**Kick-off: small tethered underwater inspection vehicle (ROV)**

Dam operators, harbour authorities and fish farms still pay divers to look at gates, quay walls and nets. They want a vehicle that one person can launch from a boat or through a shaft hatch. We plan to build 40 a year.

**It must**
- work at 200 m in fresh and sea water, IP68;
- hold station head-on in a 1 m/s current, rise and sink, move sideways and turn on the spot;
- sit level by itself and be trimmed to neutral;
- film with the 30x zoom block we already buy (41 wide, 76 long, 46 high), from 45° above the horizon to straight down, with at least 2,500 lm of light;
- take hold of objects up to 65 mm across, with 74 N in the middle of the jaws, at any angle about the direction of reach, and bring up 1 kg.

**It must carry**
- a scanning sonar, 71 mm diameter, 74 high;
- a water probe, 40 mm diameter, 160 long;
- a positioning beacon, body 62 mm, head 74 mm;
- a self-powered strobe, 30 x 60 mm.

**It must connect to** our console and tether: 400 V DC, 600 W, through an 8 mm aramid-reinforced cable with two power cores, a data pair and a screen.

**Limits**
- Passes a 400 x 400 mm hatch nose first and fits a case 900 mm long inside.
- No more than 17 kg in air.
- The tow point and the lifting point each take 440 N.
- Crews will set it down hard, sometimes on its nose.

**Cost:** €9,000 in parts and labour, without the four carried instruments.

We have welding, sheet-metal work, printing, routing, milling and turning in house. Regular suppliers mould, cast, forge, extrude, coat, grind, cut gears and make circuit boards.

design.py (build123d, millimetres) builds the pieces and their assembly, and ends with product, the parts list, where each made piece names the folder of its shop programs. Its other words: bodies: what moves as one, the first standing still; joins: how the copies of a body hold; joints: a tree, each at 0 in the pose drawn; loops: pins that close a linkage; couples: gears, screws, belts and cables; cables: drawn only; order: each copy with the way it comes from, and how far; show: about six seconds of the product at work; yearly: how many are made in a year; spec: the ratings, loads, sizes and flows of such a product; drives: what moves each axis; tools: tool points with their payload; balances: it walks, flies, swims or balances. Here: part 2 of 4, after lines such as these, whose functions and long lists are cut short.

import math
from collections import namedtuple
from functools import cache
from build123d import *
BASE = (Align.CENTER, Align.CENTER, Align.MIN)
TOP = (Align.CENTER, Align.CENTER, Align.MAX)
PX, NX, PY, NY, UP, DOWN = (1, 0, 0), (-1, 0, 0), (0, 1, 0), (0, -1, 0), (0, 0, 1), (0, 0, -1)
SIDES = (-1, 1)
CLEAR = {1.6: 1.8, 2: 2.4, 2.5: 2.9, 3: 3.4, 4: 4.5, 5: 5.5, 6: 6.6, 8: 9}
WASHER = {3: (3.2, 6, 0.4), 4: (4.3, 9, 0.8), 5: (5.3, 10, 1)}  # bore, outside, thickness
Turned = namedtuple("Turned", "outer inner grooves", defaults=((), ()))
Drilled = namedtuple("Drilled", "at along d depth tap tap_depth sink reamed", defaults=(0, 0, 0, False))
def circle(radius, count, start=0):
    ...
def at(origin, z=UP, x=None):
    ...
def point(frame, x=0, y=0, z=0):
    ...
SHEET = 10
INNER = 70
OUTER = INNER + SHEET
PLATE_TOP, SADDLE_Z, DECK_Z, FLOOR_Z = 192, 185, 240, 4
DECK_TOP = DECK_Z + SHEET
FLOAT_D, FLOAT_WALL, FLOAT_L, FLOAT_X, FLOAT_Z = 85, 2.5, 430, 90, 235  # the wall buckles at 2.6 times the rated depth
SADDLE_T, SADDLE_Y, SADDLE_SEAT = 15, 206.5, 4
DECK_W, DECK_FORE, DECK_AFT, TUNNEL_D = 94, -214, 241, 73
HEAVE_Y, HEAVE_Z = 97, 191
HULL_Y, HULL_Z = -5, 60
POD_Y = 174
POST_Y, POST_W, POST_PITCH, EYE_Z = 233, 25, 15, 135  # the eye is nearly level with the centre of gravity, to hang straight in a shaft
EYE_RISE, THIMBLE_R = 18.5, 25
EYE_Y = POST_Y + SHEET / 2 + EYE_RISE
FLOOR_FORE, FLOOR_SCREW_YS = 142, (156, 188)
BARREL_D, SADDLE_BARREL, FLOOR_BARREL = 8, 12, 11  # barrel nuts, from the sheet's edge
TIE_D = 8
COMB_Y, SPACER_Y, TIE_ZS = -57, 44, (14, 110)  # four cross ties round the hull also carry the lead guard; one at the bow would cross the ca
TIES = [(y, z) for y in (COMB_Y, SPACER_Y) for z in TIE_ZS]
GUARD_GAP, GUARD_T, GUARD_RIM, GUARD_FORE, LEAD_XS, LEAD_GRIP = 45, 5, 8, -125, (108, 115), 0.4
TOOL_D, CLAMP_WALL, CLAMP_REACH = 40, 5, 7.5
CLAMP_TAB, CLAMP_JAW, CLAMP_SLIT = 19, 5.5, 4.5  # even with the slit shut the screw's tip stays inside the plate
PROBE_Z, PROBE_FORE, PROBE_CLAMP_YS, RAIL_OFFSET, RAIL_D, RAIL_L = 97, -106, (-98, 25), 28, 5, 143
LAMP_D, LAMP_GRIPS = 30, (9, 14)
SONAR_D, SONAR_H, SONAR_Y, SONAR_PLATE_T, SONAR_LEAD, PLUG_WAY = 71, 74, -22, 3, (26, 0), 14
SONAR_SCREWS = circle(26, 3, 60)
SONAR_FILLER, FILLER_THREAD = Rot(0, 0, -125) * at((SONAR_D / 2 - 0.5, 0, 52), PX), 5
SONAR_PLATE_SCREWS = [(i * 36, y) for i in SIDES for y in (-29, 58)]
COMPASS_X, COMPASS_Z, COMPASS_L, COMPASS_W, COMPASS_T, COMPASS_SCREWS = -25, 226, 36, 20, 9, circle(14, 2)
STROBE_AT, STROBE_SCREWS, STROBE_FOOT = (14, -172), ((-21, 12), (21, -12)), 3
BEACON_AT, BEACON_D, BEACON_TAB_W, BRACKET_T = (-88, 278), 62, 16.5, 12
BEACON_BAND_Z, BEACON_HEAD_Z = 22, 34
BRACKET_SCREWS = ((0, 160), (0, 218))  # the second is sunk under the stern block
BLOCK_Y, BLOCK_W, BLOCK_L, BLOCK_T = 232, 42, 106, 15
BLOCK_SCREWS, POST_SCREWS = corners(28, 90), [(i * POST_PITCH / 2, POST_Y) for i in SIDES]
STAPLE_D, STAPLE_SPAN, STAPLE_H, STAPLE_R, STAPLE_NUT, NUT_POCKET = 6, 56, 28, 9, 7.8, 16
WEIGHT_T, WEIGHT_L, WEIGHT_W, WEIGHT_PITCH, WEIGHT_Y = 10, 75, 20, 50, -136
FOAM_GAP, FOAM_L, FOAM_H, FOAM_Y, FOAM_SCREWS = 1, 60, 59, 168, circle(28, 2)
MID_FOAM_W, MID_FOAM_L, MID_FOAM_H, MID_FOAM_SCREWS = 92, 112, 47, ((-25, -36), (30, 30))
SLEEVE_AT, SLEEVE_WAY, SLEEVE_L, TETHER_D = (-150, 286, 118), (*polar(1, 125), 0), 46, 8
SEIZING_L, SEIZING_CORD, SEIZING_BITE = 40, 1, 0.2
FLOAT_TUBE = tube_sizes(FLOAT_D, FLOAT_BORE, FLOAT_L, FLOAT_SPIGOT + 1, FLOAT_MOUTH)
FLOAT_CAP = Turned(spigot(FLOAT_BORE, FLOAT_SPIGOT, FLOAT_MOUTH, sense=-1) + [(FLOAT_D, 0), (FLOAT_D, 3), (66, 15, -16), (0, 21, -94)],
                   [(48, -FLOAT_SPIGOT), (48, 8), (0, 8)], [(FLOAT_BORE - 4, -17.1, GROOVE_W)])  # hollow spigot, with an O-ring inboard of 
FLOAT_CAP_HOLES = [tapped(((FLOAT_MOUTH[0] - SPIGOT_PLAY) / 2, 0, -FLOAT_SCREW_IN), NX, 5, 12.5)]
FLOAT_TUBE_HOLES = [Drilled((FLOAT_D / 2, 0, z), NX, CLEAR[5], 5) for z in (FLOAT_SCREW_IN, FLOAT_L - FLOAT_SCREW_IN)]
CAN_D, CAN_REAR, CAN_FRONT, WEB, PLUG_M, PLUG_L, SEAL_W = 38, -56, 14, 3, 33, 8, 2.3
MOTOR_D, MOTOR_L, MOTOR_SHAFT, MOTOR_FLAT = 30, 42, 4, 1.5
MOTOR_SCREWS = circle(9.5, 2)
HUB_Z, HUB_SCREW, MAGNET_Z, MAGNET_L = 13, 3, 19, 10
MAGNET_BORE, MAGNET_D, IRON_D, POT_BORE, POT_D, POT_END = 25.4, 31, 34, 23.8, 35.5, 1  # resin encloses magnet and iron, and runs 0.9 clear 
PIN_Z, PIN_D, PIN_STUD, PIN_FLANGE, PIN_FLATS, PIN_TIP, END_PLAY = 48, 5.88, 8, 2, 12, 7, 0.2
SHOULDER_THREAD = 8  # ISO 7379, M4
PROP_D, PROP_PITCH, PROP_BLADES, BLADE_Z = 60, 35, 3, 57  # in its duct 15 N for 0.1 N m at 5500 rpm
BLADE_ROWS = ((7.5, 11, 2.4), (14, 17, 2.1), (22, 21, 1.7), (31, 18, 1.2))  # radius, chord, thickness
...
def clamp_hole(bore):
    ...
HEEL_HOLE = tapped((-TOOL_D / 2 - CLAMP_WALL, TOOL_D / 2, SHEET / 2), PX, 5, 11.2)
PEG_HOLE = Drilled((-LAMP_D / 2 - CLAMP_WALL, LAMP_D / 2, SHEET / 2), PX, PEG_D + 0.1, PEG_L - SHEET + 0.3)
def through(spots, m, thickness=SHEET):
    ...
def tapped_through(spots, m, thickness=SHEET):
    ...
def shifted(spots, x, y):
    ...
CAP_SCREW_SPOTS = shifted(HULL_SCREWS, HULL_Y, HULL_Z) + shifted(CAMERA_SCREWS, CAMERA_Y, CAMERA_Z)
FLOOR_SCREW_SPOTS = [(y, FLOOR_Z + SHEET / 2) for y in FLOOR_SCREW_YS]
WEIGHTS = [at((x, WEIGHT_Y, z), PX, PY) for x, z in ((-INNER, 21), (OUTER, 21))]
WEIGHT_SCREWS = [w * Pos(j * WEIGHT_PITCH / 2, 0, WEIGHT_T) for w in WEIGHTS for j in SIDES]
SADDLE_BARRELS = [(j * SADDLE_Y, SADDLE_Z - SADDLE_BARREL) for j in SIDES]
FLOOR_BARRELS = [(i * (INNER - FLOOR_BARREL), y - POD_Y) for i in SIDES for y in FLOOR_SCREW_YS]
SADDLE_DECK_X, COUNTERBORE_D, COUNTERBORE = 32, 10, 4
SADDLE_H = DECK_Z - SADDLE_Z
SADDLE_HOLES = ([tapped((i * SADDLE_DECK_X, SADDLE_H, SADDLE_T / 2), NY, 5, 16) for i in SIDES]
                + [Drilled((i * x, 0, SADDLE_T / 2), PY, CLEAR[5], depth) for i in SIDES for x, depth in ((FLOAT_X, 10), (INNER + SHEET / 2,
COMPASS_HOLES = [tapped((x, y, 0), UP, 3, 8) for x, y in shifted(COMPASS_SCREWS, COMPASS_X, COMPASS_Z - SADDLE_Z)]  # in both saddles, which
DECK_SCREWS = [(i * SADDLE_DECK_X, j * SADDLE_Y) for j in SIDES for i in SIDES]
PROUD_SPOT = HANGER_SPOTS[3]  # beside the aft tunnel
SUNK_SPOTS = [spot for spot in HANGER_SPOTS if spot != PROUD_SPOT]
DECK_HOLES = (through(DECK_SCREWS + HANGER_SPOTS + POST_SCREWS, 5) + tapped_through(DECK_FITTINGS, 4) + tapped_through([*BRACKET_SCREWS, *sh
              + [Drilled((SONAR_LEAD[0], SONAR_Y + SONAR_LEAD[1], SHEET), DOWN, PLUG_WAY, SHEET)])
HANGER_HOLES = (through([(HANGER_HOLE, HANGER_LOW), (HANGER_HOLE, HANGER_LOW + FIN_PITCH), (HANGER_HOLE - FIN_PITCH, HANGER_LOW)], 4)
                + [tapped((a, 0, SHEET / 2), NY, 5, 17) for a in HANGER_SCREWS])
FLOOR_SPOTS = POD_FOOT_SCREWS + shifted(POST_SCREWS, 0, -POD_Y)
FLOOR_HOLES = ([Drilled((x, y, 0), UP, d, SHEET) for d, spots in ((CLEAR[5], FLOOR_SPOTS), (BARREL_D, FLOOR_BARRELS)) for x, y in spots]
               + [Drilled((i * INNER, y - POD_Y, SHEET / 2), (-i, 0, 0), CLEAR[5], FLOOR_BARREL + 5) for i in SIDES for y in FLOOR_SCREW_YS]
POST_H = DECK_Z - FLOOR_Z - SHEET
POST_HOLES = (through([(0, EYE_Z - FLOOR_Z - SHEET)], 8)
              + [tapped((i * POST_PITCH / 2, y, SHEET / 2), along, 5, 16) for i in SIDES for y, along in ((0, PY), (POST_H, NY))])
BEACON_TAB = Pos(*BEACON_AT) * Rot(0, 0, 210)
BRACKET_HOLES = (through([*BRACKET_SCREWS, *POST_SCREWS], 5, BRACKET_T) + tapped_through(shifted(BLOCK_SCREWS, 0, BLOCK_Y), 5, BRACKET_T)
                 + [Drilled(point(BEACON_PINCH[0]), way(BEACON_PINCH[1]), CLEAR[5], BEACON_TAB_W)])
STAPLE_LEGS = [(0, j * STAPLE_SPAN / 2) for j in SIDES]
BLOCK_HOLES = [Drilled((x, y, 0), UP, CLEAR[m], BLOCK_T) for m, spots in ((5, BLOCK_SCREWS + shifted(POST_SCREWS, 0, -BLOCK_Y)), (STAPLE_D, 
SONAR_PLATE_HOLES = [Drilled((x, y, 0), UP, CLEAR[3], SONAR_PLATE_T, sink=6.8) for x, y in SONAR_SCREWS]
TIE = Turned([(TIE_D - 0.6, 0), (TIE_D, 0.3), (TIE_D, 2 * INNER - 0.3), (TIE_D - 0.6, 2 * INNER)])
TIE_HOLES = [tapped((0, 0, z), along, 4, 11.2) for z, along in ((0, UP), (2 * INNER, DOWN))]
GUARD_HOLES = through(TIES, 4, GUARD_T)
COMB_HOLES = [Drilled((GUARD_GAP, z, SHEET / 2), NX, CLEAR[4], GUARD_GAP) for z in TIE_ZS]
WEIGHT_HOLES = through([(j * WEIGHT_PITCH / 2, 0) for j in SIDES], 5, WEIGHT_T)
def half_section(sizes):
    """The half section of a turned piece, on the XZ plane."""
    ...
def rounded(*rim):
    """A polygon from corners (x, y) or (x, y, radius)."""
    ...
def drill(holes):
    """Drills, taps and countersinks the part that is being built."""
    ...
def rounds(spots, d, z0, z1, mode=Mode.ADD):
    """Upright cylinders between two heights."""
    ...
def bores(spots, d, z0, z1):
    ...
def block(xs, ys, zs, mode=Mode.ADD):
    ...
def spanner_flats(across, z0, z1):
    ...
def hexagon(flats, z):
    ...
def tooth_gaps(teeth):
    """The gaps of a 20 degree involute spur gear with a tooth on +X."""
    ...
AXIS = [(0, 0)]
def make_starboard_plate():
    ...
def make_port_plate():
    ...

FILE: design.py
def deck_outline():
    with BuildSketch() as outline:
        with Locations((0, (DECK_FORE + DECK_AFT) / 2)):
            RectangleRounded(DECK_W, DECK_AFT - DECK_FORE, 4)
        with Locations((0, -HEAVE_Y), (0, HEAVE_Y)):
            Circle(TUNNEL_D / 2, mode=Mode.SUBTRACT)
    return outline.sketch


def make_deck():
    with BuildPart() as deck:
        extrude(deck_outline(), SHEET, UP)
        drill(DECK_HOLES)
        bores(DECK_SCREWS + SUNK_SPOTS, COUNTERBORE_D, SHEET - COUNTERBORE, SHEET)
    return deck.part


def saddle_outline():
    with BuildSketch() as outline:
        add(rounded((-106, 0, 3), (106, 0, 3), (106, SADDLE_H), (-106, SADDLE_H)))
        with Locations(*[(i * FLOAT_X, FLOAT_Z - SADDLE_Z) for i in SIDES]):
            Circle(FLOAT_D / 2, mode=Mode.SUBTRACT)
    return outline.sketch


@cache
def make_saddle():
    with BuildPart() as saddle:
        extrude(saddle_outline(), SADDLE_T, UP)
        drill(SADDLE_HOLES + COMPASS_HOLES)
        with Locations(*[at((i * (INNER + SHEET / 2), SADDLE_SEAT, SADDLE_T / 2), PY) for i in SIDES]):
            Cylinder(COUNTERBORE_D / 2, 12, align=BASE, mode=Mode.SUBTRACT)
    return saddle.part


def hanger_outline():
    return rounded((0, -HANGER_H, 4), (HANGER_HOLE + 7, -HANGER_H, 4), (HANGER_HOLE + 7, -34, 5), (HANGER_W, -22, 6), (HANGER_W, 0), (0, 0))


@cache
def make_hanger():
    with BuildPart() as hanger:
        extrude(hanger_outline(), SHEET, UP)
        drill(HANGER_HOLES)
    return hanger.part


def floor_outline():
    fore, aft = FLOOR_FORE - POD_Y, DECK_AFT - POD_Y
    with BuildSketch() as outline:
        add(rounded((-INNER, fore), (INNER, fore), (INNER, 26, 5), (24, aft, 8), (-24, aft, 8), (-INNER, 26, 5)))
        Circle(ANODE_D / 2 + 2, mode=Mode.SUBTRACT)
    return outline.sketch


def make_stern_floor():
    with BuildPart() as floor:
        extrude(floor_outline(), SHEET, UP)
        drill(FLOOR_HOLES)
        bores(FLOOR_SPOTS, COUNTERBORE_D, 0, COUNTERBORE)
    return floor.part


def post_outline():
    return rounded((-POST_W / 2, 0), (POST_W / 2, 0), (POST_W / 2, POST_H), (-POST_W / 2, POST_H))


def make_stern_post():
    with BuildPart() as post:
        extrude(post_outline(), SHEET, UP)
        drill(POST_HOLES)
    return post.part


@cache
def make_cross_tie():
    with BuildPart() as tie:
        revolve(half_section(TIE), Axis.Z)
        drill(TIE_HOLES)
    return tie.part


def guard_outline():
    """In (y, z): it covers the hull's plugs and the leads as far as their window."""
    low, high, aft = TIE_ZS[0] - GUARD_RIM, TIE_ZS[1] + GUARD_RIM, SPACER_Y + 2 * GUARD_RIM
    return rounded((GUARD_FORE, low, 30), (aft, low, 12), (aft, high, 12), (GUARD_FORE, high, 30))


def make_lead_guard():
    with BuildPart() as guard:
        extrude(guard_outline(), GUARD_T, UP)
        drill(GUARD_HOLES)
    return guard.part


def comb_outline():
    """Stands between side plate and guard; its slots are narrower than the leads, so that a pull does not reach the plugs."""
    low, high = TIE_ZS[0] - GUARD_RIM, TIE_ZS[1] + GUARD_RIM
    with BuildSketch() as outline:
        add(rounded((0, low), (GUARD_GAP, low), (GUARD_GAP, high), (0, high)))
        with Locations(*[(GUARD_GAP, HULL_Z + HULL_PORTS[use][1]) for use in COMBED]):
            SlotCenterToCenter(2 * (OUTER + GUARD_GAP - LEAD_XS[0]), LEAD_D - LEAD_GRIP, mode=Mode.SUBTRACT)
    return outline.sketch


def make_lead_comb():
    with BuildPart() as comb:
        extrude(comb_outline(), SHEET, UP)
        drill(COMB_HOLES)
    return comb.part


def bracket_outline():
    x, y = BEACON_AT
    ring = BEACON_D / 2 + 6
    with BuildSketch() as outline:
        add(rounded((-BLOCK_W / 2, 148, 12), (BLOCK_W / 2, 148, 12), (BLOCK_W / 2, y + 12, 6), (x, y + 12), (x, y - 16), (-BLOCK_W / 2, y - 16, 8)))
        with Locations(BEACON_TAB):
            Circle(ring)
            Rectangle(ring + 12, BEACON_TAB_W, align=(Align.MIN, Align.CENTER))
        fillet([v for v in outline.vertices() if abs(math.hypot(v.X - x, v.Y - y) - ring) < 0.01], 2.5)
        with Locations(BEACON_TAB):
            Circle(BEACON_D / 2, mode=Mode.SUBTRACT)
            Rectangle(BEACON_D, CLAMP_SLIT, align=(Align.MIN, Align.CENTER), mode=Mode.SUBTRACT)
    return outline.sketch


def make_beacon_bracket():
    with BuildPart() as bracket:
        extrude(bracket_outline(), BRACKET_T, UP)
        drill(BRACKET_HOLES)
        bores(BRACKET_SCREWS[1:], COUNTERBORE_D, BRACKET_T - COUNTERBORE, BRACKET_T)
    return bracket.part


def block_outline():
    with BuildSketch() as outline:
        RectangleRounded(BLOCK_W, BLOCK_L, 6)
    return outline.sketch


def make_stern_block():
    with BuildPart() as body:
        extrude(block_outline(), BLOCK_T, UP)
        drill(BLOCK_HOLES)
        bores(STAPLE_LEGS, NUT_POCKET, 0, STAPLE_NUT)
        bores(STAPLE_LEGS, NUT_POCKET, BLOCK_T - COUNTERBORE, BLOCK_T)
    return body.part


def make_staple():
    """Bent from cold-drawn bar."""
    with BuildPart() as staple:
        with BuildLine(Plane.YZ):
            FilletPolyline((-STAPLE_SPAN / 2, 0), (-STAPLE_SPAN / 2, STAPLE_H), (STAPLE_SPAN / 2, STAPLE_H), (STAPLE_SPAN / 2, 0), radius=STAPLE_R)
        with BuildSketch():
            with Locations(STAPLE_LEGS[0]):
                Circle(STAPLE_D / 2)
        sweep()
    return staple.part


def make_guard_rail():
    with BuildPart() as rail:
        Cylinder(RAIL_D / 2, RAIL_L)
        chamfer(rail.edges().filter_by(GeomType.CIRCLE), 0.5)
    return rail.part


def clamp_outline(bore, lug=False, heel=False):
    """A ring with a slit tab: the screw that holds it to the plate draws it shut. A heel takes a second screw or a peg."""
    ring = bore / 2 + CLAMP_WALL
    with BuildSketch() as outline:
        Circle(ring)
        with Locations((-ring, 0)):
            Rectangle(CLAMP_TAB, clamp_drop(bore) + 6, align=(Align.MIN, Align.MAX))
        if lug:
            with Locations((RAIL_OFFSET / 2, 0)):
                SlotCenterToCenter(RAIL_OFFSET, 13)
        fillet([v for v in outline.vertices() if abs(math.hypot(v.X, v.Y) - ring) < 0.01 and abs(v.Y) > 1], 2.2)
        if heel:
            Rectangle(ring, ring, align=(Align.MAX, Align.MIN))
        Circle(bore / 2, mode=Mode.SUBTRACT)
        with Locations((CLAMP_JAW + CLAMP_SLIT / 2 - ring, 0)):
            Rectangle(CLAMP_SLIT, 2 * bore, align=(Align.CENTER, Align.MAX), mode=Mode.SUBTRACT)
    return outline.sketch


@cache
def make_lamp_clamp():
    with BuildPart() as clamp:
        extrude(clamp_outline(LAMP_D, heel=True), SHEET, UP)
        drill([clamp_hole(LAMP_D), PEG_HOLE])
    return clamp.part


@cache
def make_gripper_clamp():
    with BuildPart() as clamp:
        extrude(clamp_outline(TOOL_D, heel=True), SHEET, UP)
        drill([clamp_hole(TOOL_D), HEEL_HOLE])
    return clamp.part


PROBE_CLAMP_HOLES = [clamp_hole(TOOL_D)] + through([(RAIL_OFFSET, 0)], RAIL_D)


@cache
def make_probe_clamp():
    with BuildPart() as clamp:
        extrude(clamp_outline(TOOL_D, lug=True), SHEET, UP)
        drill(PROBE_CLAMP_HOLES)
    return clamp.part


def sonar_plate_outline():
    with BuildSketch() as outline:
        add(rounded((-43, -37, 8), (43, -37, 8), (43, 66, 8), (-43, 66, 8)))
        with Locations(*SONAR_PLATE_SCREWS):
            Circle(CLEAR[4] / 2, mode=Mode.SUBTRACT)
        with Locations(SONAR_LEAD):
            Circle(PLUG_WAY / 2, mode=Mode.SUBTRACT)
    return outline.sketch


def make_sonar_plate():
    with BuildPart() as plate:
        extrude(sonar_plate_outline(), SONAR_PLATE_T, UP)
        drill(SONAR_PLATE_HOLES)
    return plate.part


def weight_outline():
    with BuildSketch() as outline:
        RectangleRounded(WEIGHT_L, WEIGHT_W, 4)
    return outline.sketch


@cache
def make_trim_weight():
    with BuildPart() as weight:
        extrude(weight_outline(), WEIGHT_T, UP)
        drill(WEIGHT_HOLES)
    return weight.part


FOAM_HOLES = [Drilled((x, 0, FOAM_L / 2 + y), NY, CLEAR[5], FOAM_H) for x, y in FOAM_SCREWS]
MID_FOAM_HOLES = through(MID_FOAM_SCREWS, 5, MID_FOAM_H)


def foam_outline():
    """Hangs under the deck and fills the room between floats and side plates."""
    with BuildSketch() as outline:
        Rectangle(2 * (INNER - FOAM_GAP), FOAM_H, align=(Align.CENTER, Align.MAX))
        with Locations(*[(i * FLOAT_X, FLOAT_Z - DECK_Z) for i in SIDES]):
            Circle(FLOAT_D / 2 + FOAM_GAP, mode=Mode.SUBTRACT)
    return outline.sketch


def make_buoyancy_block():
    with BuildPart() as foam:
        extrude(foam_outline(), FOAM_L, UP)
        drill(FOAM_HOLES)
    return foam.part


def mid_foam_outline():
    """Between the deck's tunnels, slotted for the three hangers and the sonar's lead."""
    with BuildSketch() as outline:
        RectangleRounded(MID_FOAM_W, MID_FOAM_L, 6)
        for hanger in HANGERS:
            start, end = (tuple(point(hanger, a, 0, SHEET / 2)[:2]) for a in (0, HANGER_HOLE + 7))
            with BuildLine(mode=Mode.PRIVATE):
                middle = Line(start, end)
            SlotArc(middle, SHEET + 2 * FOAM_GAP, mode=Mode.SUBTRACT)
        with Locations(*shifted([SONAR_LEAD], 0, SONAR_Y)):
            Circle(PLUG_WAY / 2, mode=Mode.SUBTRACT)
    return outline.sketch


def make_mid_buoyancy_block():
    with BuildPart() as foam:
        extrude(mid_foam_outline(), MID_FOAM_H, UP)
        drill(MID_FOAM_HOLES)
    return foam.part


@cache
def make_float_tube():
    with BuildPart() as tube:
        revolve(half_section(FLOAT_TUBE), Axis.Z)
        drill(FLOAT_TUBE_HOLES)
    return tube.part


@cache
def make_float_cap():
    with BuildPart() as cap:
        revolve(half_section(FLOAT_CAP), Axis.Z)
        drill(FLOAT_CAP_HOLES)
    return cap.part


# ---------------------------------------------------------------- thruster
@cache
def make_thruster_housing():
    with BuildPart() as housing:
        revolve(half_section(CAN), Axis.Z)
        drill(CAN_HOLES)
    return housing.part


@cache
def make_thruster_nose():
    with BuildPart() as nose:
        revolve(half_section(NOSE_CAP), Axis.Z)
        spanner_flats(NOSE_FLATS, NOSE_FLAT_Z, NOSE_L)
    return nose.part


@cache
def make_barrier_cup():
    with BuildPart() as cup:
        revolve(half_section(BARRIER), Axis.Z)
        spanner_flats(CUP_FLATS, 0, CUP_FLANGE)
        drill([BARRIER_HOLE])
    return cup.part


@cache
def make_magnet_hub():
    with BuildPart() as hub:
        revolve(half_section(MAGNET_HUB), Axis.Z)
        drill(MAGNET_HUB_HOLES)
    return hub.part


@cache
def make_back_iron():
    with BuildPart() as sleeve:
        revolve(half_section(BACK_IRON), Axis.Z)
    return sleeve.part


@cache
def make_propeller_bush():
    with BuildPart() as bush:
        revolve(half_section(PROP_BUSH), Axis.Z)
    return bush.part


@cache
def make_propeller_pin():
    with BuildPart() as pin:
        revolve(half_section(PROP_PIN), Axis.Z)
        spanner_flats(PIN_FLATS, 0, PIN_FLANGE)
    return pin.part


@cache
def potting_ribs():
    """They centre the back iron in the hub and hold it off the floor while the resin sets."""
    seat = MAGNET_Z + MAGNET_L
    with BuildPart() as rib:
        block((IRON_D / 2, POT_D / 2 + 0.5), (-0.8, 0.8), (MAGNET_Z + 2, seat + POT_END))
        block((MAGNET_D / 2, POT_D / 2), (-0.8, 0.8), (seat, seat + POT_END))
    with BuildPart() as ribs:
        with PolarLocations(0, 3):
            add(rib.part)
    return ribs.part


def propeller(hand):
    """Blades of constant pitch on a hub whose base holds the outer magnet rotor. Three holes flush the gap round the cup."""
    mouth, seat, floor = MAGNET_Z - POT_END, MAGNET_Z + MAGNET_L + POT_END, BUSH_Z + BUSH_FLANGE
    with BuildPart() as blade:
        for radius, chord, thickness in BLADE_ROWS:
            with BuildSketch(Plane((radius, 0, BLADE_Z), PY, PX)):
                SlotOverall(chord, thickness, rotation=hand * math.degrees(math.atan(PROP_PITCH / (2 * math.pi * radius))))
        loft()
        Cylinder(PROP_D / 2, 2 * DUCT_TO, rotation=(0, 0, 180), mode=Mode.INTERSECT)
    with BuildPart() as screw:
        revolve(half_section(Turned([(39, mouth), (39, 35), (23, 50), (15, PROP_TIP)],
                                    [(POT_D, mouth), (POT_D, seat), (POT_BORE, seat), (POT_BORE, 38.5), (18, 38.5), (18, floor), (10, floor), (10, PROP_TIP)])), Axis.Z)
        add(potting_ribs())
        with PolarLocations(0, PROP_BLADES, 60):
            add(blade.part)
        drill([Drilled((x, y, 43), (-x, -y, 0), 3, 9) for x, y in circle(17, 3, 60)])
    return screw.part


@cache
def make_right_propeller():
    return propeller(1)


@cache
def make_left_propeller():
    with BuildPart() as screw:
        add(mirror(make_right_propeller(), Plane.XZ, mode=Mode.PRIVATE))
    return screw.part


@cache
def make_duct():
    """Nozzle on three struts. The collar's rib, ramped on its leading side, snaps into the housing's groove; its slit fin is bolted shut and is also the mounting foot."""
    root, rib_z, rib_w = CAN_GROOVE
    with BuildPart() as strut:
        with BuildSketch(Plane.XZ):
            Polygon((20.5, -2), (34.5, DUCT_FROM + 1), (34.5, DUCT_FROM + 6), (32, DUCT_FROM + 6), (20.5, COLLAR_L / 2 - 1), align=None)
        extrude(amount=1.75, both=True)
    with BuildPart() as duct:
        revolve(half_section(Turned([(68, DUCT_FROM), (DUCT_D, DUCT_FROM + 4, -5), (66.5, DUCT_TO)],
                                    [(66, DUCT_FROM), (63.6, DUCT_FROM + 3), (DUCT_BORE, DUCT_FROM + 10), (DUCT_BORE, DUCT_TO - 6), (63.5, DUCT_TO)])), Axis.Z)
        Cylinder(COLLAR_D / 2, COLLAR_L)
        block((0, FIN_REACH), (-FIN_T / 2, FIN_T / 2), (-COLLAR_L / 2, COLLAR_L / 2))
        fillet(duct.edges().filter_by(Axis.Y).group_by(Axis.X)[-1], 4)
        with PolarLocations(0, 3, 60):
            add(strut.part)
        revolve(half_section(Turned([(CAN_D, -COLLAR_L / 2), (CAN_D, rib_z), (root + 0.1, rib_z), (root + 0.1, rib_z + rib_w - 1),
                                     (CAN_D, rib_z + rib_w), (CAN_D, COLLAR_L / 2)])), Axis.Z, mode=Mode.SUBTRACT)
        block((0, FIN_REACH), (-FIN_SLIT / 2, FIN_SLIT / 2), (-COLLAR_L / 2, COLLAR_L / 2), Mode.SUBTRACT)
        drill([Drilled((FIN_HOLE, FIN_T / 2, j * FIN_PITCH / 2), NY, CLEAR[4], FIN_T) for j in SIDES])
    return duct.part


# ---------------------------------------------------------------- hull, power pod, camera housing, lamps
def make_hull_tube():
    with BuildPart() as tube:
        revolve(half_section(HULL_TUBE), Axis.Z)
    return tube.part


def make_hull_blind_cap():
    with BuildPart() as cap:
        revolve(half_section(HULL_CAP), Axis.Z)
        drill(BLIND_CAP_HOLES)
    return cap.part


def make_hull_port_cap():
    with BuildPart() as cap:
        revolve(half_section(HULL_CAP), Axis.Z)
        drill(PORT_CAP_HOLES)  # M10 ports for bulkhead sockets and a penetrator
    return cap.part


def tray_holes():
    spots = [s for x in DRIVER_XS for s in shifted(DRIVER_SCREWS + SHUNT_SCREWS, x, 0)] + shifted(BOARD_SCREWS, BOARD_X, 0)
    return tapped_through(spots, 3, TRAY_T) + [Drilled((0, y, TRAY_DROP - z), NX, CLEAR[3], TRAY_T) for y, z in TRAY_SCREWS]


def make_tray():
    """A shelf with two ears bent down against the port cap."""
    with BuildPart() as tray:
        block((-TRAY_L, -TRAY_NOTCH), (-TRAY_W / 2, TRAY_W / 2), (0, TRAY_T))
        fillet(tray.edges().filter_by(Axis.Z).group_by(Axis.X)[0], 3)
        for y, z in TRAY_SCREWS:
            with BuildSketch(Plane.XZ.offset(-y)):
                add(rounded((-TRAY_NOTCH, 0), (-TRAY_T, 0, TRAY_T), (-TRAY_T, TRAY_DROP - z), (0, TRAY_DROP - z), (0, TRAY_T, 2 * TRAY_T), (-TRAY_NOTCH, TRAY_T)))
            extrude(amount=TRAY_EAR / 2, both=True)
            with Locations(at((0, y, TRAY_DROP - z), NX)):
                Cylinder(TRAY_EAR / 2, TRAY_T, align=BASE)
        drill(tray_holes())
    return tray.part


def make_control_board():
    with BuildPart() as board:
        Box(BOARD_L, BOARD_W, BOARD_T, align=BASE)
        bores(BOARD_SCREWS, 3.2, 0, BOARD_T)
    return board.part


def make_power_board():
    with BuildPart() as board:
        Cylinder(POWER_BOARD_D / 2, BOARD_T, align=BASE)
        bores(POWER_SCREWS, 3.2, 0, BOARD_T)
        for x, y, d in CONVERTER_PINS:
            bores([(x, y)], d + PIN_PLAY, 0, BOARD_T)
    return board.part


def make_pod_tube():
    with BuildPart() as tube:
        revolve(half_section(POD_TUBE), Axis.Z)
        drill(POD_TUBE_HOLES)
    return tube.part


def make_pod_base():
    with BuildPart() as base:
        revolve(half_section(POD_BASE), Axis.Z)
        drill(POD_BASE_HOLES + POD_CAP_HOLES)
    return base.part

def make_pod_lid():
    with BuildPart() as lid:
        revolve(half_section(POD_LID), Axis.Z)
        drill(POD_LID_HOLES + POD_CAP_HOLES)  # M14 x 1.5 and M10 ports for bulkhead connectors
    return lid.part


def make_camera_tube():
    with BuildPart() as tube:
        revolve(half_section(CAMERA_TUBE), Axis.Z)
    return tube.part


@cache
def make_camera_cap():
    with BuildPart() as cap:
        revolve(half_section(CAMERA_CAP), Axis.Z)
        drill(CAMERA_CAP_HOLES)
    return cap.part


def bracket_foot():
    with BuildSketch() as foot:
        SlotCenterToCenter(2 * BRACKET_FEET[0][1], 14, rotation=90)
        with Locations(*BRACKET_FEET):
            Circle(CLEAR[3] / 2, mode=Mode.SUBTRACT)
    return foot.sketch


def make_servo_bracket():
    with BuildPart() as bracket:
        extrude(bracket_foot(), BRACKET_FOOT, UP)
        block((-23, 12), (-6, 6), (0, SERVO_EAR))
        block((-17.3, 6.3), (-6, 6), (BRACKET_FOOT, SERVO_EAR), Mode.SUBTRACT)
        bores([(x, 0) for x in SERVO_HOLES], 1.7, SERVO_EAR - 7, SERVO_EAR)
    return bracket.part


def make_pivot_bracket():
    with BuildPart() as bracket:
        extrude(bracket_foot(), BRACKET_FOOT, UP)
        rounds(AXIS, 12, 0, PIVOT_TOP)
        drill(PIVOT_HOLES)
    return bracket.part


def make_cradle():
    floor = -ZOOM_H / 2
    with BuildPart() as cradle:
        with BuildSketch(Plane.YZ):
            add(rounded((-18, floor - CRADLE_FLOOR), (18, floor - CRADLE_FLOOR), (18, floor), (8, 12, 4), (-8, 12, 4), (-18, floor)))
        extrude(amount=CRADLE_OUT, both=True)
        block((-CRADLE_IN, CRADLE_IN), (-18, 18), (floor, 12), Mode.SUBTRACT)
        block((HORN_X, CRADLE_OUT), (-HORN_W / 2 - 0.3, HORN_W / 2 + 0.3), (-11, 12), Mode.SUBTRACT)  # keys the servo's horn
        bores(ZOOM_SCREWS, CLEAR[2], floor - CRADLE_FLOOR, floor)
        drill(CRADLE_HOLES + [Drilled((HORN_X, y, z), NX, CLEAR[2], HORN_X - CRADLE_IN) for y, z in HORN_SCREWS])
    return cradle.part


@cache
def make_lamp_body():
    with BuildPart() as body:
        revolve(half_section(LAMP_BODY), Axis.Z)
        drill([LAMP_PORT])
    return body.part


@cache
def make_lamp_bezel():
    with BuildPart() as bezel:
        revolve(half_section(BEZEL), Axis.Z)
    return bezel.part


# ---------------------------------------------------------------- gripper
def make_gripper_tube():
    with BuildPart() as tube:
        revolve(half_section(ARM_TUBE), Axis.Z)
        drill(ARM_TUBE_HOLES)
    return tube.part


def make_gripper_tail():
    with BuildPart() as tail:
        revolve(half_section(TAIL), Axis.Z)
        with Locations(at(TAIL_PORT.at, PY)):
            Cylinder(TAIL_SPOT / 2, 3, align=BASE, mode=Mode.SUBTRACT)
        drill(TAIL_HOLES + [TAIL_PORT])
    return tail.part


def make_gripper_nose():
    with BuildPart() as nose:
        revolve(half_section(SNOUT), Axis.Z)
        drill(SNOUT_HOLES)
    return nose.part


def make_roll_spindle():
    with BuildPart() as spindle:
        revolve(half_section(SPINDLE), Axis.Z)
        extrude(tooth_gaps(WHEEL_TEETH), WHEEL_W, UP, mode=Mode.SUBTRACT)
        drill(SPINDLE_SEATS)
        with Locations(*[at(h.at, h.along) * Pos(0, 0, SEAT_DEPTH) for h in SPINDLE_SEATS]):
            Cone(SEAT_D / 2, 0, 0.3 * SEAT_D, align=BASE, mode=Mode.SUBTRACT)
    return spindle.part


def make_roll_pinion():
    with BuildPart() as pinion:
        revolve(half_section(PINION), Axis.Z)
        extrude(tooth_gaps(PINION_TEETH), PINION_END, UP, mode=Mode.SUBTRACT)
        drill(PINION_HOLES)
    return pinion.part


def bridge_outline():
    (_, y), reach = BRIDGE_SCREWS[1], BRIDGE_SCREWS[1][0]
    with BuildSketch() as outline:
        with Locations((0, y - 0.3)):
            SlotCenterToCenter(2 * reach - 0.6, 7.4)
    return outline.sketch


def make_pinion_bridge():
    with BuildPart() as bridge:
        extrude(bridge_outline(), PLATE_T, UP)
        drill(BRIDGE_HOLES)
    return bridge.part


def motor_plate_outline(centre):
    with BuildSketch() as outline:
        Circle(PLATE_D / 2)
        Circle(centre / 2, mode=Mode.SUBTRACT)
    return outline.sketch


def roll_plate_outline():
    return motor_plate_outline(6.6)


def jaw_plate_outline():
    return motor_plate_outline(JAW_PILOT + 0.2)


def make_roll_plate():
    with BuildPart() as plate:
        extrude(roll_plate_outline(), PLATE_T, UP)
        drill(ROLL_PLATE_HOLES)
    return plate.part


def make_jaw_plate():
    with BuildPart() as plate:
        extrude(jaw_plate_outline(), PLATE_T, UP)
        drill(JAW_PLATE_HOLES)
    return plate.part


def make_drive_nut():
    with BuildPart() as nut:
        revolve(half_section(DRIVE_NUT), Axis.Z)
        drill(DRIVE_NUT_HOLES + [NUT_THREAD])
    return nut.part


def keeper_outline():
    """Forked at both ends to ride on the pillars; the push rod's groove swivels in the middle slot."""
    with BuildSketch() as outline:
        RectangleRounded(31, 13, 2)
        with Locations(*[(x * 1.2, y) for x, y in LONG_PILLARS]):
            SlotCenterToCenter(0.4 * LONG_PILLARS[0][0], 5.3, mode=Mode.SUBTRACT)
        with Locations((0, -5)):
            SlotCenterToCenter(10, 4.2, rotation=90, mode=Mode.SUBTRACT)
        with Locations(*KEEPER_SCREWS):
            Circle(CLEAR[2.5] / 2, mode=Mode.SUBTRACT)
    return outline.sketch


def make_keeper():
    with BuildPart() as keeper:
        extrude(keeper_outline(), KEEPER_T, UP)
    return keeper.part


def make_push_rod():
    with BuildPart() as rod:
        revolve(half_section(PUSH_ROD), Axis.Z)
    return rod.part


def make_crosshead():
    with BuildPart() as head:
        Box(CROSSHEAD_W, CROSSHEAD_H, CROSSHEAD_L, align=BASE)
        with Locations((0, 0, CROSSHEAD_BASE)):
            Box(CROSSHEAD_GAP, CROSSHEAD_H, CROSSHEAD_L, align=BASE, mode=Mode.SUBTRACT)
        drill(CROSSHEAD_HOLES)
    return head.part


def make_yoke():
    """The crosshead's pin runs in a slot in each cheek, so that a load across the jaws does not bend the push rod."""
    with BuildPart() as yoke:
        revolve(half_section(YOKE), Axis.Z)
        with Locations((0, 0, YOKE_BASE)):
            Box(YOKE_GAP, TOOL_D, YOKE_L, align=BASE, mode=Mode.SUBTRACT)
        with Locations(*[(i * (YOKE_FLATS / 2 + 5), 0, YOKE_L) for i in SIDES]):
            Box(10, TOOL_D, YOKE_FLAT_L, align=TOP, mode=Mode.SUBTRACT)
        with BuildSketch(Plane.YZ):
            with Locations((0, GUIDE_Z)):
                RectangleRounded(GUIDE_W, GUIDE_L, GUIDE_R)
        extrude(amount=TOOL_D / 2, both=True, mode=Mode.SUBTRACT)
        drill(YOKE_HOLES)
    return yoke.part


def link_outline():
    with BuildSketch() as outline:
        with Locations((LINK_L / 2, 0)):
            SlotCenterToCenter(LINK_L, LINK_W)
    return outline.sketch


@cache
def make_jaw_link():
    with BuildPart() as link:
        extrude(link_outline(), LINK_T, UP)
        drill(LINK_HOLES)
    return link.part


@cache
def make_link_pin():
    with BuildPart() as pin:
        revolve(half_section(EAR_PIN), Axis.Z)
    return pin.part


def finger_outline():
    return rounded((-6, -6.5, 6), (5, -6.5, 6), (11, 8.5, 4), (29, 8.5, 3), (29, 21, 3), (-9.5, 21, 4))


@cache
def make_jaw_finger():
    with BuildPart() as finger:
        extrude(finger_outline(), FINGER_T, UP)
        drill(FINGER_HOLES)
    return finger.part


@cache
def make_scoop():
    """A sampling shell with a rim bead, and a tang that is bolted between two fingers and runs on inside as a keel.
    Two toothed ribs hold a bar that lies across. X forward from the pivot, Y away from the other jaw."""
    level = lambda height: Plane((JAW_L - SCOOP_L / 2, height, 0), PX, PY)
    rim, top, first, last = SCOOP_ROWS[0][0], SCOOP_ROWS[-1][0], TOOTH_XS[0] - 3, TOOTH_XS[-1] + 5
    with BuildPart() as hollow:
        for k, (height, length, width, corner) in enumerate(SCOOP_ROWS):
            with BuildSketch(level(height - SCOOP_WALL * (k + 1) / len(SCOOP_ROWS))):
                RectangleRounded(length - 2 * SCOOP_WALL, width - 2 * SCOOP_WALL, corner - SCOOP_WALL)
        loft()
        with BuildSketch(Plane.XY.offset(TANG[0])):
            add(rounded((11, 9.5), (55, 9.5), (100, top - SCOOP_WALL - 1), (100, top), (11, top)))
        extrude(amount=TANG[1] - TANG[0], dir=UP, mode=Mode.SUBTRACT)
        block((first, last), (rim, top), (TOOTH_ROWS[0], SCOOP_W / 2), Mode.SUBTRACT)
        block((first, last), (rim, top), (TOOTH_ROWS[1], TOOTH_ROWS[1] + TOOTH_T), Mode.SUBTRACT)
    with BuildPart() as scoop:
        for height, length, width, corner in SCOOP_ROWS:
            with BuildSketch(level(height)):
                RectangleRounded(length, width, corner)
        loft()
        with BuildSketch(level(SCOOP_ROWS[0][0])):
            RectangleRounded(SCOOP_L, SCOOP_W, 15.5)
        extrude(amount=2)
        with BuildSketch(Plane.XY.offset(TANG[0])):
            add(rounded((-8.5, 11.5, 2), (8, 11.5), (11, 9.5), (50, 9.5), (50, 20), (-8.5, 20.6, 3)))
        extrude(amount=TANG[1] - TANG[0], dir=UP)
        add(hollow.part, mode=Mode.SUBTRACT)
        with BuildSketch(*[Plane.XY.offset(z) for z in TOOTH_ROWS]):
            for x in TOOTH_XS:
                add(rounded((x - 3, rim), (x - 1, -TOOTH_H), (x + 1, -TOOTH_H), (x + 5, rim)))
        extrude(amount=TOOTH_T, dir=UP)
        block((-9, 2), (10, 21), (-0.2, LINK_T + 0.4), Mode.SUBTRACT)
        bores([FINGER_EAR], CLEAR[LINK_PIN], *TANG)
        drill(SCOOP_HOLES)
    return scoop.part


# ---------------------------------------------------------------- bought parts
KEY = {1.6: 1.5, 2: 1.5, 2.5: 2, 3: 2.5, 4: 3, 5: 4}
CAP_HEAD = {1.6: 3, 2: 3.8, 2.5: 4.5, 3: 5.5, 4: 7, 5: 8.5}
NUT = {3: (5.5, 2.4, 4), 4: (7, 3.2, 5), 5: (8, 4.7, 6.2), 6: (10, 5.2, 8), 8: (13, 6.8, 9)}  # across flats, height, height with insert


@cache
def cap_screw(m, length):
    with BuildPart() as screw:
        rounds(AXIS, m, -length, 0)
        rounds(AXIS, CAP_HEAD[m], 0, m)
        extrude(hexagon(KEY[m], m), -0.55 * m, mode=Mode.SUBTRACT)
    return screw.part


@cache
def button_screw(m, length):
    with BuildPart() as screw:
        revolve(half_section(Turned([(m, -length), (m, 0), (1.9 * m, 0), (1.9 * m, 0.08 * m), (0.76 * m, 0.55 * m, -1.1 * m)])), Axis.Z)
        extrude(hexagon(0.6 * m, 0.55 * m), -0.35 * m, mode=Mode.SUBTRACT)
    return screw.part


@cache
def sunk_screw(m, length):
    with BuildPart() as screw:
        revolve(half_section(Turned([(m, -length), (m, -0.62 * m), (2.24 * m, 0)])), Axis.Z)
        extrude(hexagon(2, 0), -1.3, mode=Mode.SUBTRACT)
    return screw.part


@cache
def set_screw(m, length):
    with BuildPart() as screw:
        revolve(half_section(Turned([(0.76 * m, -length), (m, 0.12 * m - length), (m, 0)])), Axis.Z)
        extrude(hexagon(m / 2, 0), -0.4 * m, mode=Mode.SUBTRACT)
    return screw.part


@cache
def tapping_screw():
    with BuildPart() as screw:
        revolve(half_section(Turned([(0.4, -6.5), (2.2, -4.7), (2.2, 0), (4.2, 0), (4.2, 1), (2.8, 1.8)])), Axis.Z)
    return screw.part


@cache
def shoulder_screw(length):
    """ISO 7379, 5 mm shoulder, M4."""
    with BuildPart() as screw:
        revolve(half_section(Turned([(4, -length - SHOULDER_THREAD), (4, -length), (4.96, -length), (4.96, 0), (9, 0), (9, 3.5), (8, 4)])), Axis.Z)
        extrude(hexagon(2.5, 4), -2.5, mode=Mode.SUBTRACT)
    return screw.part


@cache
def nut(m, insert=False):
    flats, height, overall = NUT[m]
    with BuildPart() as body:
        extrude(hexagon(flats, 0), height)
        if insert:
            rounds(AXIS, 0.9 * flats, height, overall)
        bores(AXIS, m, 0, overall)
    return body.part


@cache
def dome_nut():
    with BuildPart() as body:
        revolve(half_section(Turned([(7.6, 0), (7.6, 6.2), (0, 10, -3.8)])), Axis.Z)
        extrude(hexagon(8, 0), 4)
        bores(AXIS, 5, 0, 6)
    return body.part


@cache
def ring(bore, outside, length):
    with BuildPart() as body:
        rounds(AXIS, outside, 0, length)
        if bore:
            bores(AXIS, bore, 0, length)
    return body.part


def washer(m):
    return ring(*WASHER[m])


@cache
def barrel_nut():
    with BuildPart() as body:
        rounds(AXIS, BARREL_D - 0.1, 0, SHEET)
        drill([Drilled((BARREL_D / 2, 0, SHEET / 2), NX, 5, BARREL_D)])
        block((-BARREL_D, BARREL_D), (-0.5, 0.5), (SHEET - 1, SHEET), Mode.SUBTRACT)
    return body.part


@cache
def o_ring(bore, cord):
    with BuildPart() as seal:
        Torus((bore + cord) / 2, cord / 2)
    return seal.part


@cache
def pillar(length):
    """M3 male-female standoff, its stud toward -z."""
    with BuildPart() as body:
        rounds(AXIS, 5, 0, length)
        rounds(AXIS, 3, -6, 0)
        bores(AXIS, 3, length - 8, length)
    return body.part


@cache
def port_fitting(bore, boot, height, m=PORT_M, flats=13, length=CAP_FLOOR):
    """Penetrator, plug, sensor or connector: a hexagon that seals on its face, the thread toward -z."""
    with BuildPart() as body:
        rounds(AXIS, m, -length, 0)
        rounds(AXIS, flats + 2, 0, 1.5)
        extrude(hexagon(flats - 0.1, 1.5), 4.5)
        rounds(AXIS, boot, 6, height)
        if bore:
            bores(AXIS, min(bore, m - 3.8), -length, JACKET_SEAT)
            bores(AXIS, bore, JACKET_SEAT, height)
    return body.part


def gland(lead, length=CAP_FLOOR):
    return port_fitting(lead, max(9.4, lead + 3.4), GLAND_H, length=length)


@cache
def potting():
    """Poured round a mandrel that stands in the propeller's bush."""
    with BuildPart() as resin:
        rounds(AXIS, POT_D, MAGNET_Z - POT_END, MAGNET_Z + MAGNET_L + POT_END)
        bores(AXIS, POT_BORE, MAGNET_Z - POT_END, MAGNET_Z + MAGNET_L + POT_END)
        with Locations((0, 0, MAGNET_Z)):
            add(ring(MAGNET_BORE, IRON_D, MAGNET_L), mode=Mode.SUBTRACT)
        add(potting_ribs(), mode=Mode.SUBTRACT)
    return resin.part


@cache
def ring_lug():
    with BuildPart() as lug:
        add(ring(3.2, 6, LUG_T))
        block((2, LUG_REACH), (-1.5, 1.5), (0, LUG_T))
        block((LUG_REACH - 2, LUG_REACH + 2), (-1.5, 1.5), (0, LUG_H))
    return lug.part


@cache
def bulkhead_socket(m=PORT_M, flats=13):
    """Its nose takes the plug's locking sleeve; its tails leave through the thread."""
    with BuildPart() as body:
        add(port_fitting(0, SOCKET_NOSE[m], SOCKET_H, m, flats))
        bores(AXIS, m - 3.8, -CAP_FLOOR, -CAP_FLOOR / 2)
    return body.part


@cache
def lead_plug(m=PORT_M, lead=LEAD_D):
    """Its locking sleeve is a hexagon."""
    with BuildPart() as body:
        extrude(hexagon(SLEEVE_FLATS[m], SLEEVE_Z), PLUG_SEAT - SLEEVE_Z)
        revolve(half_section(Turned([(lead + 4, PLUG_SEAT), (lead + 3, PLUG_H)])), Axis.Z)
        bores(AXIS, SOCKET_NOSE[m], SLEEVE_Z, SOCKET_H)
        bores(AXIS, lead, PLUG_SEAT, PLUG_H)
    return body.part


def splitter_section():
    with BuildSketch(Plane.YZ) as section:
        RectangleRounded(SPLITTER_T, SPLITTER_W, 3)
    return section.sketch


def lamp_splitter():
    with BuildPart() as body:
        extrude(splitter_section(), SPLITTER_L / 2, both=True)
        drill([Drilled((i * SPLITTER_L / 2, 0, j * SPLITTER_PITCH), (-i, 0, 0), LAMP_LEAD_D, SPLITTER_SEAT) for i in SIDES for j in SIDES]
              + [Drilled((SPLITTER_L / 2, 0, 0), NX, LEAD_D, SPLITTER_SEAT)])
    return body.part


@cache
def cable_tie():
    """Round the splitter and the cross tie behind it."""
    with BuildSketch() as bundle:
        RectangleRounded(SPLITTER_T, SPLITTER_W, 3)
        with Locations(((SPLITTER_T + TIE_D) / 2, -TIE_D / 2)):
            Circle(TIE_D / 2)
        make_hull()
    inside = bundle.sketch
    with BuildPart() as band:
        with BuildSketch(Plane.YZ):
            add(offset(inside, 1, mode=Mode.PRIVATE))
            add(inside, mode=Mode.SUBTRACT)
        extrude(amount=1.8, both=True)
    return band.part


def anode():
    with BuildPart() as disc:
        revolve(half_section(Turned([(ANODE_D, 0), (ANODE_D, ANODE_T - 2), (ANODE_D - 4, ANODE_T, -2)],
                                    [(CLEAR[5], 0), (CLEAR[5], ANODE_SEAT), (11, ANODE_SEAT), (11, ANODE_T)])), Axis.Z)
    return disc.part


def buffer():
    """A shoulder washer: its neck fills the jaw plate's bore down to the gearhead."""
    with BuildPart() as body:
        revolve(half_section(Turned([(JAW_PILOT, -1.5), (JAW_PILOT, 0), (14, 0), (14, BUFFER_T)], [(6.6, -1.5), (6.6, BUFFER_T)])), Axis.Z)
    return body.part


def grommet():
    with BuildPart() as body:
        revolve(half_section(Turned([(5, -1), (5, PLATE_T + 1)], [(2.2, -1), (2.2, PLATE_T + 1)], [(GROMMET_D, 0, PLATE_T)])), Axis.Z)
    return body.part


def thimble():
    with BuildPart() as body:
        with BuildSketch(Plane.XZ):
            with Locations((THIMBLE_R, 0)):
                Rectangle(7, TETHER_D + 3, align=(Align.MAX, Align.CENTER))
                Circle(TETHER_D / 2, mode=Mode.SUBTRACT)
        revolve(axis=Axis.Z, revolution_arc=170)
    return body.part


def eye_bolt():
    """The eye of DIN 580 M8 on a 20 mm shank."""
    with BuildPart() as eye:
        rounds(AXIS, 8, -20, 0)
        rounds(AXIS, 20, 0, 6)
        with Locations(at((0, 0, EYE_RISE), PY, UP)):
            Torus(14, 4)
    return eye.part


def tether_seizing():
    """Forty turns of cord, drawn tight into both legs of the bight."""
    with BuildPart() as turns:
        with BuildSketch():
            SlotCenterToCenter(TETHER_D, TETHER_D + 2 * (SEIZING_CORD - SEIZING_BITE))
            SlotCenterToCenter(TETHER_D, TETHER_D - 2 * SEIZING_BITE, mode=Mode.SUBTRACT)
        extrude(amount=SEIZING_L / 2, both=True)
    return turns.part


def tether_sleeve():
    with BuildPart() as sleeve:
        with BuildSketch():
            SlotCenterToCenter(TETHER_D, TETHER_D + 5)
            SlotCenterToCenter(TETHER_D, TETHER_D + 2 * (SEIZING_CORD - SEIZING_BITE), mode=Mode.SUBTRACT)
        extrude(amount=SLEEVE_L / 2, both=True)
    return sleeve.part


@cache
def motor_case(d, length, pilot, shaft, screws, m):
    """A round motor or gearmotor behind its face at z = 0."""
    with BuildPart() as case:
        rounds(AXIS, d, -length, 0)
        rounds(AXIS, pilot - 0.04, 0, 1.5)
        bores(AXIS, shaft + 0.04, -5, 1.5)
        bores(AXIS, d / 2 + 0.1, 4 - length, -5)
        bores(screws, m, -4.5, 0)
    return case.part


@cache
def motor_rotor(d, length, shaft, reach, flat=0):
    with BuildPart() as rotor:
        rounds(AXIS, d / 2, 4.05 - length, -5.05)
        rounds(AXIS, shaft, -5.05, reach)
        if flat:
            block((flat, shaft), (-shaft, shaft), (reach - 9, reach), Mode.SUBTRACT)
    return rotor.part


def servo_case():
    with BuildPart() as case:
        block((-17, 6), (-6, 6), (BRACKET_FOOT + 1, SERVO_TOP))
        block((-22, 11), (-6, 6), (SERVO_EAR, SERVO_EAR + 2))
        bores([(x, 0) for x in SERVO_HOLES], CLEAR[2], SERVO_EAR, SERVO_EAR + 2)
        bores(AXIS, SPLINE_D + 0.05, SERVO_TOP - 4, SERVO_TOP)
        bores(AXIS, 9.1, SERVO_TOP - 8, SERVO_TOP - 4)
    return case.part


def servo_output():
    """The splined shaft with its two-arm metal horn."""
    back = INNER - CAP_FLOOR - CRADLE_OUT
    with BuildPart() as shaft:
        rounds(AXIS, 9, SERVO_TOP - 7.95, SERVO_TOP - 4.05)
        rounds(AXIS, SPLINE_D, SERVO_TOP - 4.05, back)
        with BuildSketch(Plane.XY.offset(back)):
            SlotCenterToCenter(2 * HORN_SCREWS[0][1], HORN_W, rotation=90)
        extrude(amount=HORN_FACE - back)
        bores(HORN_SCREWS, 2, back, HORN_FACE)
    return shaft.part


def tilt_bush():
    with BuildPart() as bush:
        rounds(AXIS, 7.04, -7, 0)
        rounds(AXIS, 11, 0, SERVO_TOP - PIVOT_TOP)
        bores(AXIS, TILT_PIN + 0.06, -7, SERVO_TOP - PIVOT_TOP)
    return bush.part


def zoom_camera():
    with BuildPart() as camera:
        block((-ZOOM_W / 2, ZOOM_W / 2), (ZOOM_FRONT + 14, ZOOM_FRONT + ZOOM_L), (-ZOOM_H / 2, ZOOM_H / 2))
        fillet(camera.edges().filter_by(Axis.Y), 3)
        with Locations(at((0, ZOOM_FRONT, 0), PY)):
            Cylinder(19, 14, align=BASE)
            Cylinder(LENS_D / 2 + 0.05, LENS_T, align=BASE, mode=Mode.SUBTRACT)
        with Locations(at((0, ZOOM_FRONT + LENS_T, 0), PY)):
            Cone(14.5, 11, 3, align=BASE, mode=Mode.SUBTRACT)
        bores(ZOOM_SCREWS, 2, -ZOOM_H / 2, 4.5 - ZOOM_H / 2)
    return camera.part


def corrector_lens():
    """Plano-convex, its cylinder parallel to the tube."""
    with BuildPart() as lens:
        rounds(AXIS, LENS_D, 0, LENS_T + 1)
        with Locations(at((0, 0, LENS_T - LENS_R), PX, DOWN)):
            Cylinder(LENS_R, 2 * LENS_D, mode=Mode.INTERSECT)
    return lens.part


def compass():
    with BuildPart() as module:
        with BuildSketch():
            RectangleRounded(COMPASS_L, COMPASS_W, 3)
        extrude(amount=COMPASS_T)
        bores(COMPASS_SCREWS, CLEAR[3], 0, COMPASS_T)
    return module.part


@cache
def motor_driver():
    with BuildPart() as driver:
        Box(DRIVER_W, DRIVER_W, 4, align=BASE)
        Box(DRIVER_W, 23, DRIVER_H, align=BASE)
        Box(23, DRIVER_W, DRIVER_H, align=BASE)
        bores(DRIVER_SCREWS, 3.2, 0, 4)
    return driver.part


@cache
def shunt_regulator():
    with BuildPart() as regulator:
        Box(SHUNT_W, SHUNT_L, SHUNT_FOOT, align=BASE)
        Box(SHUNT_W, DRIVER_W, SHUNT_H, align=BASE)
        bores(SHUNT_SCREWS, 3.2, 0, SHUNT_FOOT)
    return regulator.part


def baseplate_outline():
    with BuildSketch() as outline:
        Rectangle(CONVERTER_L, CONVERTER_W)
        RectangleRounded(FLANGE_L, FLANGE_W, 3)
        with Locations(*CONVERTER_SCREWS):
            Circle(CLEAR[3] / 2, mode=Mode.SUBTRACT)
    return outline.sketch


def converter():
    """A potted plastic case on a flanged baseplate. Only its pins touch the power board."""
    with BuildPart() as brick:
        extrude(baseplate_outline(), FLANGE_T, UP)
        Box(CONVERTER_L, CONVERTER_W, CONVERTER_H, align=BASE)
        for x, y, d in CONVERTER_PINS:
            rounds([(x, y)], d, CONVERTER_H, POWER_LIFT + BOARD_T + 1)
    return brick.part


def thermal_pad():
    with BuildPart() as pad:
        extrude(baseplate_outline(), PAD_T, DOWN)
    return pad.part


def modem():
    with BuildPart() as board:
        with BuildSketch():
            RectangleRounded(51, 60, 4)
        extrude(amount=BOARD_T)
        block((-12, 12), (-15, 15), (BOARD_T, 7))
        bores(POWER_SCREWS, 3.2, 0, BOARD_T)
    return board.part


@cache
def led_module():
    with BuildPart() as led:
        rounds(AXIS, 18, 0, 2.5)
        revolve(half_section(Turned([(8, 2.5), (0, 6, -4.1)])), Axis.Z)
    return led.part


def sonar_housing():
    with BuildPart() as head:
        revolve(half_section(Turned([(68, 0), (68, 34), (65, 35), (65, 38), (SONAR_D, 39), (SONAR_D, SONAR_H - 5), (SONAR_D - 10, SONAR_H, -5)])), Axis.Z)
        bores(AXIS, 60, 42, SONAR_H - 4)
        bores(AXIS, 6.05, 30, 42)
        bores(AXIS, 20.1, 18, 30)
        with Locations(SONAR_FILLER):
            Cylinder(3.5, 1, align=BASE, mode=Mode.SUBTRACT)
            Cylinder(1.5, FILLER_THREAD + 1, align=TOP, mode=Mode.SUBTRACT)
        bores(SONAR_SCREWS, 3, 0, 7)
    return head.part


def sonar_transducer():
    with BuildPart() as rotor:
        rounds(AXIS, 20, 18.05, 29.95)
        rounds(AXIS, 6, 29.95, 45)
        block((-25, 25), (-6, 6), (45, SONAR_H - 7))
    return rotor.part


def beacon_body():
    with BuildPart() as body:
        revolve(half_section(Turned([(BEACON_D - 8, -26), (BEACON_D, -22), (BEACON_D, BRACKET_T), (66, BRACKET_T), (66, BEACON_BAND_Z),
                                     (65, BEACON_BAND_Z), (65, BEACON_HEAD_Z)])), Axis.Z)
    return body.part


def beacon_head():
    with BuildPart() as head:
        revolve(half_section(Turned([(74, BEACON_HEAD_Z), (74, 58), (70, 60, -2)])), Axis.Z)
        bores(circle(37.5, 36), 2.4, BEACON_HEAD_Z, 56)
    return head.part


def strobe():
    with BuildPart() as lamp:
        with BuildSketch():
            RectangleRounded(30, 60, 10)
        extrude(amount=14)
        fillet(lamp.edges().group_by(Axis.Z)[-1], 6)
        with BuildSketch():
            with Locations(*[(x / 2, y) for x, y in STROBE_SCREWS]):
                SlotCenterToCenter(abs(STROBE_SCREWS[0][0]), 11)
        extrude(amount=STROBE_FOOT)
        bores(STROBE_SCREWS, CLEAR[4], 0, STROBE_FOOT)
        add(strobe_core(), mode=Mode.SUBTRACT)
    return lamp.part


@cache
def strobe_core():
    """The cell's case with the reflector and the flash lamp on it."""
    with BuildPart() as core:
        block((-9, 9), (-22, 22), (0, 5))
        with Locations((0, 0, 5)):
            Cone(6, 8, 3, align=BASE)
        rounds(AXIS, 8, 8, 11)
    return core.part


def ctd_probe():
    """From its end cap to the guard ring round the sensors, which has its lock screw on top."""
    with BuildPart() as probe:
        revolve(half_section(Turned([(TOOL_D, 2), (TOOL_D, 137), (46, 137), (48, 138), (48, 157), (46, 158)], [(0, 141), (40, 141), (40, 158)],
                                    [(37, 38, 2), (32, 62, 6), (32, 73, 6), (32, 84, 6)])), Axis.Z)
        rounds(circle(9, 3), 7, 141, 154)
        with Locations(Rot(0, 0, -65) * at((22, 0, 147), PX)):
            Cylinder(3, 6, align=BASE)
    return probe.part


def ctd_end_cap():
    with BuildPart() as cap:
        revolve(half_section(Turned([(12, -8), (12, -2), (36, -2), (TOOL_D, 0), (TOOL_D, 2)])), Axis.Z)
    return cap.part

# ---------------------------------------------------------------- assembly
if __name__ == "__main__":
    thrusters = list(THRUSTERS.values())
    up = lambda z: Pos(0, 0, z)
    under = lambda x, y, z: at((x, y, z), DOWN, PX)
    plug = port_fitting(0, 10, 8)
    on_washer = lambda m: up(WASHER[m][2])
    seal = lambda groove: up(groove[1] + groove[2] / 2)
    assembly = Compound(children=[
        at((-OUTER, 0, 0), PX, PY) * make_starboard_plate(),  # Starboard plate-1
        at((INNER, 0, 0), PX, PY) * make_port_plate(),  # Port plate-1
        up(DECK_Z) * make_deck(),  # Deck-1
        *[at((0, j * SADDLE_Y + SADDLE_T / 2, SADDLE_Z), NY, PX) * make_saddle() for j in SIDES],  # Saddle
        *[h * make_hanger() for h in HANGERS],  # Hanger
        POD * up(-SHEET) * make_stern_floor(),  # Stern floor-1
        at((0, POST_Y + SHEET / 2, FLOOR_Z + SHEET), NY, PX) * make_stern_post(),  # Stern post-1
        *[at((i * OUTER, y, z), (i, 0, 0)) * button_screw(4, 20) for i in SIDES for y, z in CAP_SCREW_SPOTS],  # Housing screw
        *[at((i * OUTER, y, z), (i, 0, 0)) * button_screw(5, 25) for i in SIDES for y, z in FLOOR_SCREW_SPOTS],  # Floor screw
        *[Pos(i * (INNER + SHEET / 2), j * SADDLE_Y, SADDLE_Z + SADDLE_SEAT) * button_screw(5, 20) for j in SIDES for i in SIDES],  # Saddle screw
        *[at((i * INNER, y, z), (i, 0, 0), UP) * barrel_nut() for i in SIDES for y, z in SADDLE_BARRELS],  # Barrel nut
        *[POD * under(x, y, 0) * barrel_nut() for x, y in FLOOR_BARRELS],  # Barrel nut
        *[at((-INNER, y, z), PX) * make_cross_tie() for y, z in TIES],  # Cross tie
        *[at((-OUTER, y, z), NX) * button_screw(4, 20) for y, z in TIES],  # Tie screw
        at((OUTER, COMB_Y + SHEET / 2, 0), NY, PX) * make_lead_comb(),  # Lead comb-1
        *[at((OUTER, SPACER_Y, z), PX) * ring(CLEAR[4], 12, GUARD_GAP) for z in TIE_ZS],  # Guard spacer
        at((OUTER + GUARD_GAP, 0, 0), PX, PY) * make_lead_guard(),  # Lead guard-1
        *[at((OUTER + GUARD_GAP + GUARD_T, y, z), PX) * cap_screw(4, 70) for y, z in TIES],  # Guard screw
        *[Pos(x, y, DECK_TOP - COUNTERBORE) * button_screw(5, 20) for x, y in DECK_SCREWS],  # Deck screw
        *[Pos(x, y, DECK_TOP - COUNTERBORE) * button_screw(5, 20) for x, y in SUNK_SPOTS],  # Hanger screw
        Pos(*PROUD_SPOT, DECK_TOP) * button_screw(5, 25),  # Long hanger screw-1
        *[under(x, y, FLOOR_Z + COUNTERBORE) * button_screw(5, 20) for x, y in POST_SCREWS],  # Post screw
        *[w * make_trim_weight() for w in WEIGHTS],  # Trim weight
        *[s * button_screw(5, 20) for s in WEIGHT_SCREWS],  # Weight screw
        at((0, FOAM_Y + FOAM_L / 2, DECK_Z), NY, PX) * make_buoyancy_block(),  # Buoyancy block-1
        up(DECK_Z - MID_FOAM_H) * make_mid_buoyancy_block(),  # Mid buoyancy block-1
        *[seat * ring(5.3, 15, 1) for seat in FOAM_SEATS + MID_FOAM_SEATS],  # Foam washer
        *[seat * up(1) * cap_screw(5, 70) for seat in FOAM_SEATS],  # Foam screw
        *[seat * up(1) * cap_screw(5, 55) for seat in MID_FOAM_SEATS],  # Mid foam screw
        at((0, POST_Y + SHEET / 2, EYE_Z), PY, PX) * eye_bolt(),  # Towing eye-1
        at((0, POST_Y - SHEET / 2, EYE_Z), NY) * nut(8, True),  # Eye nut-1
        SLEEVE * tether_seizing(),  # Tether seizing-1
        SLEEVE * tether_sleeve(),  # Tether sleeve-1
        at((-THIMBLE_R, EYE_Y, EYE_Z), NY, PX) * Rot(0, 0, -85) * thimble(),  # Tether thimble-1
        *[p * bulkhead_socket() for p in SOCKET_AT],  # Lead socket
        *[p * lead_plug() for p in SOCKET_AT],  # Lead plug
        HULL_PORT_AT["gripper"] * bulkhead_socket(),  # Gripper socket-1
        HULL_PORT_AT["gripper"] * lead_plug(),  # Gripper plug-1

        *[f * up(-FLOAT_L / 2) * make_float_tube() for f in FLOATS],  # Float tube
        *[end * make_float_cap() for end in FLOAT_ENDS],  # Float cap
        *[end * seal(FLOAT_CAP.grooves[0]) * o_ring(76, 2.5) for end in FLOAT_ENDS],  # Float O-ring
        *[under(i * FLOAT_X, j * SADDLE_Y, SADDLE_Z) * button_screw(5, 20) for i in SIDES for j in SIDES],  # Float screw

        *[t * make_thruster_housing() for t in thrusters],  # Thruster housing
        *[t * motor_case(MOTOR_D, MOTOR_L, 10, MOTOR_SHAFT, tuple(MOTOR_SCREWS), 3) for t in thrusters],  # Thruster motor
        *[t * motor_rotor(MOTOR_D, MOTOR_L, MOTOR_SHAFT - 0.01, 22, MOTOR_FLAT) for t in thrusters],  # Thruster rotor
        *[t * Pos(x, y, WEB) * button_screw(3, 6) for t in thrusters for x, y in MOTOR_SCREWS],  # Motor screw
        *[t * up(HUB_Z) * make_magnet_hub() for t in thrusters],  # Magnet hub
        *[t * at((MOTOR_FLAT + 5, 0, HUB_Z + HUB_SCREW), PX) * set_screw(3, 5) for t in thrusters],  # Hub set screw
        *[t * up(MAGNET_Z) * ring(10, 18, MAGNET_L) for t in thrusters],  # Inner magnet
        *[t * up(CAN_FRONT) * make_barrier_cup() for t in thrusters],  # Barrier cup
        *[t * up(CAN_FRONT - SEAL_W / 2) * o_ring(31, 1.5) for t in thrusters],  # Barrier O-ring
